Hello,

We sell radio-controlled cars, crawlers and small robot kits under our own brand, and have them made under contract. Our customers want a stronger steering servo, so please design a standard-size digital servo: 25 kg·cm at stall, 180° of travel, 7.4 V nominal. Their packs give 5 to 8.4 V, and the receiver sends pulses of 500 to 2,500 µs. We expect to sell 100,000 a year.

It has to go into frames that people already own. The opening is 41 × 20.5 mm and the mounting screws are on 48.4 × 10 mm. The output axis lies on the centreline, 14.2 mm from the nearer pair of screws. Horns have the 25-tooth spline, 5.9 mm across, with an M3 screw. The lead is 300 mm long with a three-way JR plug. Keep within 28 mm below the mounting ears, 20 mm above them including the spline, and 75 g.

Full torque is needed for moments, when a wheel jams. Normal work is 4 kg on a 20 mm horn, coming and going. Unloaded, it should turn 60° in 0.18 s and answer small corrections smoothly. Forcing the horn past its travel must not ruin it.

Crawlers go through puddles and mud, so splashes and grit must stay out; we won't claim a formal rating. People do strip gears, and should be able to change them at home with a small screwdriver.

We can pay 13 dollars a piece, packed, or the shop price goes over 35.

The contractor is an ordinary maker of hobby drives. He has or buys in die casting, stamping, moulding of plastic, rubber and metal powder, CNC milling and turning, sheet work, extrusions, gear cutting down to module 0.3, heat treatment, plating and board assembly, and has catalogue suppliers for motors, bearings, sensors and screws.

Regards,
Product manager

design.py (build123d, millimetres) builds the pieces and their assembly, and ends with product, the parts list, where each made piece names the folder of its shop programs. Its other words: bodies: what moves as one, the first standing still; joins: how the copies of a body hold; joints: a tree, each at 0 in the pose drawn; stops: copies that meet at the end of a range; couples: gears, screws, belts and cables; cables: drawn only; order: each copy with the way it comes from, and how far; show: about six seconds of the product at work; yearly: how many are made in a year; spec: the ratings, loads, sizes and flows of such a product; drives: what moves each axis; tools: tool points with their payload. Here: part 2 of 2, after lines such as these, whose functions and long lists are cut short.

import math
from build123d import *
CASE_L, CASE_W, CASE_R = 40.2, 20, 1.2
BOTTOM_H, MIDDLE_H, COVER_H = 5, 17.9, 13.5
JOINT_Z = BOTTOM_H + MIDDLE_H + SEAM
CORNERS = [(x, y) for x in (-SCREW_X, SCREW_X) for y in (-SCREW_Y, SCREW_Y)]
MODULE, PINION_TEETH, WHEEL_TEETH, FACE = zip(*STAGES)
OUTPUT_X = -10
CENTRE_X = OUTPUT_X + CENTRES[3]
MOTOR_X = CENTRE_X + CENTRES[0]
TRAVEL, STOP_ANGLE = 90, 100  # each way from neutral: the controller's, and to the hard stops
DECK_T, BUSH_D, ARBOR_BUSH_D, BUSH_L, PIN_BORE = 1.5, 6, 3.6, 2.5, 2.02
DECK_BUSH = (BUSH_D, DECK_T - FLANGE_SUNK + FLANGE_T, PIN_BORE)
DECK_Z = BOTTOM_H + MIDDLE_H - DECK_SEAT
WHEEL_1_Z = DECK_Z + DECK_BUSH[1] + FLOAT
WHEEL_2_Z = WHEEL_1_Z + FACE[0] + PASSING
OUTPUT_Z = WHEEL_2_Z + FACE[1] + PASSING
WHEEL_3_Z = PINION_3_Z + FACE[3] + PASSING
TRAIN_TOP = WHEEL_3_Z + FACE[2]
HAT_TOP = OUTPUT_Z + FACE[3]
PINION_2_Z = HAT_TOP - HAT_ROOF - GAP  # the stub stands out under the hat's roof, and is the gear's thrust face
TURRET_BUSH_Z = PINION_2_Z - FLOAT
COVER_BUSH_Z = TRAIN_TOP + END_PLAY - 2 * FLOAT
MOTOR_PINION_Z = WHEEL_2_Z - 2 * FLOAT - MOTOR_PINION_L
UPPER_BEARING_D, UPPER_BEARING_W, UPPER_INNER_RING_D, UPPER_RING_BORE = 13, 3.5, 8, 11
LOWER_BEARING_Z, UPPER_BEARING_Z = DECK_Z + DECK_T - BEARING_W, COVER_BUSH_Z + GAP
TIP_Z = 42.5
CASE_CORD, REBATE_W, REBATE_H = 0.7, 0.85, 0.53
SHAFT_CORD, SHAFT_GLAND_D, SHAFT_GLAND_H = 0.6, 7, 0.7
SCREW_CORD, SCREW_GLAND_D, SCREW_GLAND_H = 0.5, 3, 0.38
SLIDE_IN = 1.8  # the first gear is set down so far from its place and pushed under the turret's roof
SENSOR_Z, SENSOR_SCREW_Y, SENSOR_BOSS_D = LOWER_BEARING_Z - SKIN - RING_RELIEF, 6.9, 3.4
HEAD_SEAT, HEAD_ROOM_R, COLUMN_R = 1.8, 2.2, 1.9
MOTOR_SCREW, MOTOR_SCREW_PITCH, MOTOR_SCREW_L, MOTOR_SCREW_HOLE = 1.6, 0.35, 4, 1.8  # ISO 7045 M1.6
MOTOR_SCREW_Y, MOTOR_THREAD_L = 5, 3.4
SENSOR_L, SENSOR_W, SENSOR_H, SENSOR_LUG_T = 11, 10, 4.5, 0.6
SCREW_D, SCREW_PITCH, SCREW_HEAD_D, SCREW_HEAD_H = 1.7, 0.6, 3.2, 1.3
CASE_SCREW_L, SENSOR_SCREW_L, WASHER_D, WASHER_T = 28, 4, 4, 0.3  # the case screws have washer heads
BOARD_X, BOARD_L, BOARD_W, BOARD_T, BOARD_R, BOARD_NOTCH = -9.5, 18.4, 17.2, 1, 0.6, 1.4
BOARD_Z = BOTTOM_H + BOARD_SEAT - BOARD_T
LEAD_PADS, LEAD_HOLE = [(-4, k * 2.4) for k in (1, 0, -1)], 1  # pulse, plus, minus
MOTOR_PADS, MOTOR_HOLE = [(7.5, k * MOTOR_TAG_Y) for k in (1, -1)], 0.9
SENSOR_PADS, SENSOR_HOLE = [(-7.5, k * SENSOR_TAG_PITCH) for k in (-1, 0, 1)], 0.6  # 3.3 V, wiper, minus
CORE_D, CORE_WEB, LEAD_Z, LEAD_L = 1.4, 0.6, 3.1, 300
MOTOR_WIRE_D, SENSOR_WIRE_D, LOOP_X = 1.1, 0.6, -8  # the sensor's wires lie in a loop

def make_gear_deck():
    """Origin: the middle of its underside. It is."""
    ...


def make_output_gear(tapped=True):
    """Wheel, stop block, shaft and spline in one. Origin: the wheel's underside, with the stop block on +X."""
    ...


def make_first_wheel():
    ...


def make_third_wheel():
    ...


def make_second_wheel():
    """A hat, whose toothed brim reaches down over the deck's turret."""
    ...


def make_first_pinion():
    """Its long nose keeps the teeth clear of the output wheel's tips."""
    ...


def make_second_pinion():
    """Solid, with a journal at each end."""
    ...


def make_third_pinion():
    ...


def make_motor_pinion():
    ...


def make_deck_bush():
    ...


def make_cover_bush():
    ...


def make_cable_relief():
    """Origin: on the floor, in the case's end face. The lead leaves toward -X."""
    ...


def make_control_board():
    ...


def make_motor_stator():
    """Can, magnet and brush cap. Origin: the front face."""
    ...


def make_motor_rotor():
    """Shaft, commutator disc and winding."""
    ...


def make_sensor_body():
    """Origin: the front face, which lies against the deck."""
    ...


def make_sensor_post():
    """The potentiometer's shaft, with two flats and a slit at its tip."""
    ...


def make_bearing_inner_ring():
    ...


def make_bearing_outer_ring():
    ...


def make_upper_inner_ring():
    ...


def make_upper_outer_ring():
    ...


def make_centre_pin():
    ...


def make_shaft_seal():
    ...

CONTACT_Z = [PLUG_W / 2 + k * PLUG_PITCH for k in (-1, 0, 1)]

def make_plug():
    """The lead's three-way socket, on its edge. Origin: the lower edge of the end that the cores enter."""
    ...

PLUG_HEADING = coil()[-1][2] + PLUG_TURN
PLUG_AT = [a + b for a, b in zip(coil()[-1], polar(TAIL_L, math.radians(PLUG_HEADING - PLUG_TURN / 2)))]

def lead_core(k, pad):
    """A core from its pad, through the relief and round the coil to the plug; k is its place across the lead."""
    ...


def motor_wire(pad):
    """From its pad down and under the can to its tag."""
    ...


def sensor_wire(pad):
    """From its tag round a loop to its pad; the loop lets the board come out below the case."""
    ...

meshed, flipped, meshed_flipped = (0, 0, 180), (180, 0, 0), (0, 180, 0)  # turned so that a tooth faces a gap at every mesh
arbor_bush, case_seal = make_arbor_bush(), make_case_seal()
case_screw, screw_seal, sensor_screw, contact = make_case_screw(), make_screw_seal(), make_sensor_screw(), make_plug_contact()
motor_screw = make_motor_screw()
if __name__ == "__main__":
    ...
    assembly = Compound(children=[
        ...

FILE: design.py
        Location((0, 0, DECK_Z)) * make_gear_deck(),  # Gear deck-1
        Location((CENTRE_X, 0, DECK_Z + DECK_BUSH[1]), flipped) * make_deck_bush(),  # Deck bush-1
        Location((CENTRE_X, 0, COVER_BUSH_Z)) * make_cover_bush(),  # Cover bush-1
        Location((MOTOR_X, 0, TURRET_BUSH_Z), flipped) * arbor_bush,  # Arbor bush-1
        Location((MOTOR_X, 0, COVER_BUSH_Z)) * arbor_bush,  # Arbor bush-2
        Location((CENTRE_X, 0, DECK_Z)) * make_centre_pin(),  # Centre pin-1
        Location((MOTOR_X, 0, DECK_Z)) * make_motor_stator(),  # Motor stator-1
        Location((MOTOR_X, 0, DECK_Z)) * make_motor_rotor(),  # Motor rotor-1
        *[Location((MOTOR_X, side * MOTOR_SCREW_Y, DECK_Z + DECK_T)) * motor_screw for side in (-1, 1)],  # Motor screw
        Location((MOTOR_X, 0, MOTOR_PINION_Z), meshed) * make_motor_pinion(),  # Motor pinion-1
        Location((CENTRE_X, 0, WHEEL_1_Z), meshed) * make_first_wheel(),  # First wheel-1
        Location((CENTRE_X, 0, WHEEL_1_Z), meshed) * make_first_pinion(),  # First pinion-1
        Location((MOTOR_X, 0, WHEEL_2_Z)) * make_second_wheel(),  # Second wheel-1
        Location((MOTOR_X, 0, PINION_2_Z)) * make_second_pinion(),  # Second pinion-1
        Location((CENTRE_X, 0, TRAIN_TOP), meshed_flipped) * make_third_wheel(),  # Third wheel-1
        Location((CENTRE_X, 0, TRAIN_TOP), meshed_flipped) * make_third_pinion(),  # Third pinion-1
        Location((OUTPUT_X, 0, OUTPUT_Z), meshed) * make_output_gear(),  # Output gear-1
        Location((OUTPUT_X, 0, LOWER_BEARING_Z)) * make_bearing_inner_ring(),  # Bearing inner ring-1
        Location((OUTPUT_X, 0, LOWER_BEARING_Z)) * make_bearing_outer_ring(),  # Bearing outer ring-1
        Location((OUTPUT_X, 0, UPPER_BEARING_Z)) * make_upper_inner_ring(),  # Upper inner ring-1
        Location((OUTPUT_X, 0, UPPER_BEARING_Z)) * make_upper_outer_ring(),  # Upper outer ring-1
        Location((OUTPUT_X, 0, SENSOR_Z)) * make_sensor_body(),  # Potentiometer body-1
        Location((OUTPUT_X, 0, SENSOR_Z)) * make_sensor_post(),  # Potentiometer post-1
        *[Location((OUTPUT_X, side * SENSOR_SCREW_Y, SENSOR_Z - SENSOR_H), flipped) * sensor_screw for side in (-1, 1)],  # Sensor screw
        Location((BOARD_X, 0, BOARD_Z)) * make_control_board(),  # Control board-1
        *[Location((0, 0, z)) * case_seal for z in (BOTTOM_H + REBATE_H / 2, JOINT_Z - REBATE_H / 2)],  # Case seal
        Location((OUTPUT_X, 0, UPPER_BEARING_Z + UPPER_BEARING_W + SHAFT_GLAND_H - SHAFT_CORD / 2)) * make_shaft_seal(),  # Shaft seal-1
        *[Location((x, y, HEAD_SEAT + SCREW_GLAND_H / 2)) * screw_seal for x, y in CORNERS],  # Screw seal
        *[Location((x, y, HEAD_SEAT), flipped) * case_screw for x, y in CORNERS],  # Case screw
        Location((-CASE_L / 2, 0, 0)) * make_cable_relief(),  # Cable relief-1
        Location((*PLUG_AT, 0), (0, 0, PLUG_HEADING)) * make_plug(),  # Plug-1
        *[Location((*PLUG_AT, z), (0, 0, PLUG_HEADING)) * contact for z in CONTACT_Z],  # Plug contact
    ])

MOTOR = "coreless DC motor 17 x 20, 7.4 V, 17000 rpm, 13.3 mNm and 3.5 A at stall, knurled 1.5 shaft, two M1.6 in its face"
SENSOR = "servo potentiometer 5k, 220 degrees, split flatted post"
BEARING = "ball bearing MR126 6x12x3"
UPPER_BEARING = "ball bearing 686 6x13x3.5, open, static rating at least 380 N"
PLUG = "JR servo plug, 3 contacts at 2.54, 3 A lasting and 5 A peak"
GEAR_STEEL, CASE_STEEL = "alloy steel 42CrMo4", "case-hardening steel 16MnCr5"  # the second for the two slow meshes
FRAME_PLASTIC = "PA6-GF30"  # cover and deck carry the same axles, and shrink and swell alike
GREASE = "synthetic lithium grease with PTFE, NLGI 2, 0.4 g in all"
Z_AXIS, ABOVE, BELOW = [0, 0, 1], [0, 0, 1], [0, 0, -1]


def forming_thread(length):
    return [{"male": True, "d": SCREW_D, "pitch": -SCREW_PITCH, "from": [0, 0, 0], "to": [0, 0, -length]}]


def copies(name, count):
    return [f"{name}-{k + 1}" for k in range(count)]


product = {
    "name": "Digital servo, 25 kg cm, 180 degrees",
    "yearly": 100000,
    "pieces": {
        "Top cover": {"folder": "top_cover", "material": FRAME_PLASTIC, "finish": "#262628 plastic"},
        "Middle case": {"folder": "middle_case", "material": "aluminium 6063-T6", "finish": "#80b0d0 anodised aluminium"},
        "Bottom cover": {"folder": "bottom_cover", "material": "ABS", "finish": "#262628 plastic"},
        "Gear deck": {"folder": "gear_deck", "material": FRAME_PLASTIC, "finish": "black plastic"},
        "Output gear": {"folder": "output_gear", "material": CASE_STEEL, "finish": "nickel"},
        "Third wheel": {"folder": "third_wheel", "material": CASE_STEEL, "finish": "steel"},
        "Third pinion": {"folder": "third_pinion", "material": CASE_STEEL, "finish": "steel"},
        "Second wheel": {"folder": "second_wheel", "material": GEAR_STEEL, "finish": "steel"},
        "Second pinion": {"folder": "second_pinion", "material": CASE_STEEL, "finish": "steel"},
        "First wheel": {"folder": "first_wheel", "material": GEAR_STEEL, "finish": "steel"},
        "First pinion": {"folder": "first_pinion", "material": GEAR_STEEL, "finish": "steel"},
        "Motor pinion": {"folder": "motor_pinion", "material": "brass C360", "finish": "brass"},
        "Deck bush": {"folder": "deck_bush", "material": "brass C360", "finish": "brass"},
        "Cover bush": {"folder": "cover_bush", "material": "brass C360", "finish": "brass"},
        "Arbor bush": {"folder": "arbor_bush", "material": "brass C360", "finish": "brass"},
        "Cable relief": {"folder": "cable_relief", "material": "rubber NBR", "finish": "black rubber"},
        "Control board": {"folder": "control_board", "material": "FR4", "finish": "green plastic"},
        "Motor stator": {"bought": MOTOR, "material": "steel", "finish": "zinc steel", "grams": 18,
                         "threads": [{"male": False, "d": MOTOR_SCREW, "pitch": MOTOR_SCREW_PITCH, "from": [0, y, 0], "to": [0, y, -MOTOR_THREAD_L]}
                                     for y in (-MOTOR_SCREW_Y, MOTOR_SCREW_Y)]},
        "Motor rotor": {"bought": MOTOR, "material": "steel", "finish": "copper", "grams": 3},
        "Potentiometer body": {"bought": SENSOR, "material": "PBT-GF30", "finish": "#1f4a38 plastic", "grams": 1},
        "Potentiometer post": {"bought": SENSOR, "material": "acetal (POM)", "finish": "black plastic", "grams": 0.2},
        "Bearing inner ring": {"bought": BEARING, "material": "bearing steel 100Cr6", "finish": "steel", "grams": 0.4},
        "Bearing outer ring": {"bought": BEARING, "material": "bearing steel 100Cr6", "finish": "steel", "grams": 0.9},
        "Upper inner ring": {"bought": UPPER_BEARING, "material": "bearing steel 100Cr6", "finish": "steel", "grams": 0.6},
        "Upper outer ring": {"bought": UPPER_BEARING, "material": "bearing steel 100Cr6", "finish": "steel", "grams": 1.3},
        "Centre pin": {"bought": "hardened dowel pin ISO 8734 2 m6 x 14", "material": "bearing steel 100Cr6", "finish": "steel", "grams": 0.34},
        "Motor screw": {"bought": "ISO7045 M1.6x4"},
        "Case screw": {"bought": "thread-forming washer head screw for plastics 1.7x28, cross recess", "material": "steel", "finish": "zinc steel", "grams": 0.5,
                       "threads": forming_thread(CASE_SCREW_L)},
        "Sensor screw": {"bought": "thread-forming pan head screw for plastics 1.7x4, cross recess", "material": "steel", "finish": "zinc steel", "grams": 0.12,
                         "threads": forming_thread(SENSOR_SCREW_L)},
        "Case seal": {"bought": "O-ring 35x0.7 NBR", "material": "rubber NBR", "finish": "#d8602a rubber", "grams": 0.04},
        "Shaft seal": {"bought": "O-ring 5.9x0.6 NBR", "material": "rubber NBR", "finish": "black rubber", "grams": 0.01},
        "Screw seal": {"bought": "O-ring 1.6x0.5 NBR", "material": "rubber NBR", "finish": "black rubber", "grams": 0.01},
        "Plug": {"bought": PLUG, "material": "PA6", "finish": "black plastic", "grams": 0.3},
        "Plug contact": {"bought": PLUG, "material": "brass", "finish": "brass", "grams": 0.1},
    },
    "bodies": {
        "case": ["Middle case-1"],
        "output": ["Output gear-1", "Bearing inner ring-1", "Upper inner ring-1", "Potentiometer post-1"],
        "third gear": ["Third wheel-1", "Third pinion-1"],
        "second gear": ["Second wheel-1", "Second pinion-1"],
        "first gear": ["First wheel-1", "First pinion-1"],
        "rotor": ["Motor rotor-1", "Motor pinion-1"],
    },
    "joins": [
        ["Motor pinion-1", "Motor rotor-1", "press"],
        *[[f"{gear} pinion-1", f"{gear} wheel-1", "press"] for gear in ("First", "Second", "Third")],
        *[[held, "Gear deck-1", "press"] for held in ("Deck bush-1", "Arbor bush-1", "Bearing outer ring-1")],
        *[[held, "Top cover-1", "press"] for held in ("Cover bush-1", "Arbor bush-2", "Upper outer ring-1")],
    ],
    "joints": [
        # The range is the controller's; the output gear's stop block meets the cover's lugs 10 degrees beyond each end
        {"name": "output", "type": "hinge", "on": "case", "moves": "output", "at": [OUTPUT_X, 0, UPPER_BEARING_Z], "axis": Z_AXIS, "range": [-TRAVEL, TRAVEL]},
        {"name": "third gear", "type": "hinge", "on": "case", "moves": "third gear", "at": [CENTRE_X, 0, WHEEL_3_Z], "axis": Z_AXIS},
        {"name": "second gear", "type": "hinge", "on": "case", "moves": "second gear", "at": [MOTOR_X, 0, HAT_TOP], "axis": Z_AXIS},
        {"name": "first gear", "type": "hinge", "on": "case", "moves": "first gear", "at": [CENTRE_X, 0, WHEEL_2_Z], "axis": Z_AXIS},
        {"name": "rotor", "type": "hinge", "on": "case", "moves": "rotor", "at": [MOTOR_X, 0, DECK_Z], "axis": Z_AXIS},
    ],
    "stops": [{"joint": "output", "at": side * STOP_ANGLE, "between": ["Output gear-1", "Top cover-1"]} for side in (-1, 1)],
    "couples": [
        {"follows": "third gear", "drive": "output", "ratio": -WHEEL_TEETH[3] / PINION_TEETH[3], "between": ["Third pinion-1", "Output gear-1"]},
        {"follows": "second gear", "drive": "third gear", "ratio": -WHEEL_TEETH[2] / PINION_TEETH[2], "between": ["Second pinion-1", "Third wheel-1"]},
        {"follows": "first gear", "drive": "second gear", "ratio": -WHEEL_TEETH[1] / PINION_TEETH[1], "between": ["First pinion-1", "Second wheel-1"]},
        {"follows": "rotor", "drive": "first gear", "ratio": -WHEEL_TEETH[0] / PINION_TEETH[0], "between": ["Motor pinion-1", "First wheel-1"]},
    ],
    # Lead and bridge leave 12.9 mNm at stall; x 268 x 0.71 gives 2.45 Nm. 17000 rpm / 268 gives 380 degrees a second.
    "drives": [{"joint": "output", "by": ["Motor stator-1", "Motor rotor-1"], "rated": 0.8, "peak": 2.45, "speed": 380, "brake": False}],
    # The payload is the rated torque on the user's 20 mm horn; the tool point is the spline's tip
    "tools": [{"on": "Output gear-1", "at": [OUTPUT_X, 0, TIP_Z], "payload_kg": 4}],
    # Supply: 7.4 V (5 to 8.4) from the host, 3.4 A at stall, on the red and brown cores to J1. The host's switch is the stop, and any fuse is the host's.
    # The motor bears stall for seconds only: U1 cuts the drive when the wiper stands still under full drive, and above 70 C at thermistor TH1,
    # which lies under the bridge and beside the motor's can. U1's firmware is not part of this design.
    # 3.3 V, 10 mA: regulator U2, for controller U1 and the potentiometer.
    # Command: a pulse of 500 to 2500 us on the orange core, through J1 and R5 to U1.
    # Motor: bridge Q1 to Q4 (over 10 A) with gate transistors Q5 and Q6, on two wires from J2.
    # Potentiometer: three wires to the pads RV1, its wiper through R6 to U1. There is no brake or fan.
    "cables": [
        *[{"d": CORE_D, "finish": f"{colour} plastic", "through": lead_core(k, pad)} for k, pad, colour in zip((1, 0, -1), LEAD_PADS, ("#e89a30", "#c82c26", "#5b3332"))],
        *[{"d": MOTOR_WIRE_D, "finish": f"{colour} plastic", "through": motor_wire(pad)} for pad, colour in zip(MOTOR_PADS, ("red", "black"))],
        *[{"d": SENSOR_WIRE_D, "finish": f"{colour} plastic", "through": sensor_wire(pad)} for pad, colour in zip(SENSOR_PADS, ("red", "white", "black"))],
    ],
    "order": [
        {"group": "motor", "steps": [{"put": ["Motor stator-1", "Motor rotor-1"]}, {"put": ["Motor pinion-1"], "from": ABOVE, "travel": 5}]},
        {"group": "first gear", "steps": [{"put": ["First wheel-1"]}, {"put": ["First pinion-1"], "from": ABOVE, "travel": 5}]},
        {"group": "second gear", "steps": [{"put": ["Second wheel-1"]}, {"put": ["Second pinion-1"], "from": ABOVE, "travel": 5}]},
        {"group": "third gear", "steps": [{"put": ["Third wheel-1"]}, {"put": ["Third pinion-1"], "from": BELOW, "travel": 5}]},
        {"group": "deck", "steps": [
            {"put": ["Gear deck-1"]},
            {"put": ["Deck bush-1", "Arbor bush-1"], "from": ABOVE, "travel": 10},
            {"put": ["Bearing inner ring-1", "Bearing outer ring-1"], "from": ABOVE, "travel": 10},
            {"put": ["Potentiometer body-1", "Potentiometer post-1"], "from": BELOW, "travel": 15},
            {"put": copies("Sensor screw", 2), "from": BELOW, "travel": 10},
            {"put": ["@motor"], "from": BELOW, "travel": 12},
            {"put": copies("Motor screw", 2), "from": ABOVE, "travel": 12}]},
        {"group": "top", "steps": [
            {"put": ["Top cover-1"]},
            {"put": ["Cover bush-1", "Arbor bush-2"], "from": BELOW, "travel": 15},
            {"put": ["Shaft seal-1"], "from": BELOW, "travel": 16, "grease": GREASE},
            {"put": ["Upper inner ring-1", "Upper outer ring-1"], "from": BELOW, "travel": 16}]},
        *[{"group": f"sealed screw {k}", "steps": [{"put": [f"Case screw-{k}"]}, {"put": [f"Screw seal-{k}"], "from": ABOVE, "travel": 30}]} for k in range(1, 5)],
        {"put": ["Middle case-1"]},
        # The motor's can goes into its pocket with heat-conducting paste, and places the deck
        {"put": ["@deck"], "from": ABOVE, "travel": 25},
        # Each gear is greased on teeth, bore or journals and end faces as it goes in; the centre pin stands on the case's motor ring
        {"put": ["@first gear"], "path": [[-SLIDE_IN, 0, 0], [0, 0, 12]], "grease": GREASE},
        {"put": ["Centre pin-1"], "from": ABOVE, "travel": 15, "grease": GREASE},
        {"put": ["@second gear"], "from": ABOVE, "travel": 15, "grease": GREASE},
        # The potentiometer is set to mid-travel by its reading; the journal is in its bearing before the slot meets the post
        {"put": ["Output gear-1"], "from": ABOVE, "travel": 20, "grease": GREASE},
        {"put": ["@third gear"], "from": ABOVE, "travel": 20, "grease": GREASE},
        {"put": ["Case seal-2"], "from": ABOVE, "travel": 22, "grease": GREASE},
        {"put": ["@top"], "from": ABOVE, "travel": 22},
        # The case is turned over. Board, lead and bonded relief go in as one harness, and the motor's wires are soldered before the cover shuts them in
        {"put": ["Case seal-1"], "from": BELOW, "travel": 10, "grease": GREASE},
        {"put": ["Control board-1", "Cable relief-1"], "from": BELOW, "travel": 10},
        {"put": ["Bottom cover-1"], "from": BELOW, "travel": 10},
        *[{"put": [f"@sealed screw {k}"], "from": BELOW, "travel": 35} for k in (1, 4, 2, 3)],
        # The plug comes crimped on the harness's lead
        {"put": ["Plug-1", *copies("Plug contact", 3)], "from": ABOVE, "travel": 10},
    ],
    "show": [
        {"move": {"output": TRAVEL}, "seconds": 1.2},
        {"move": {"output": -TRAVEL}, "seconds": 2},
        {"move": {"output": TRAVEL / 2}, "seconds": 1.5},
        {"move": {"output": 0}, "seconds": 1.2},
    ],
    "spec": {"grams": 63, "volts": 7.4, "mates": [["Output gear-1", "M3"]], "loads": [{"joint": "output", "newton_metres": 2.45}]},
}
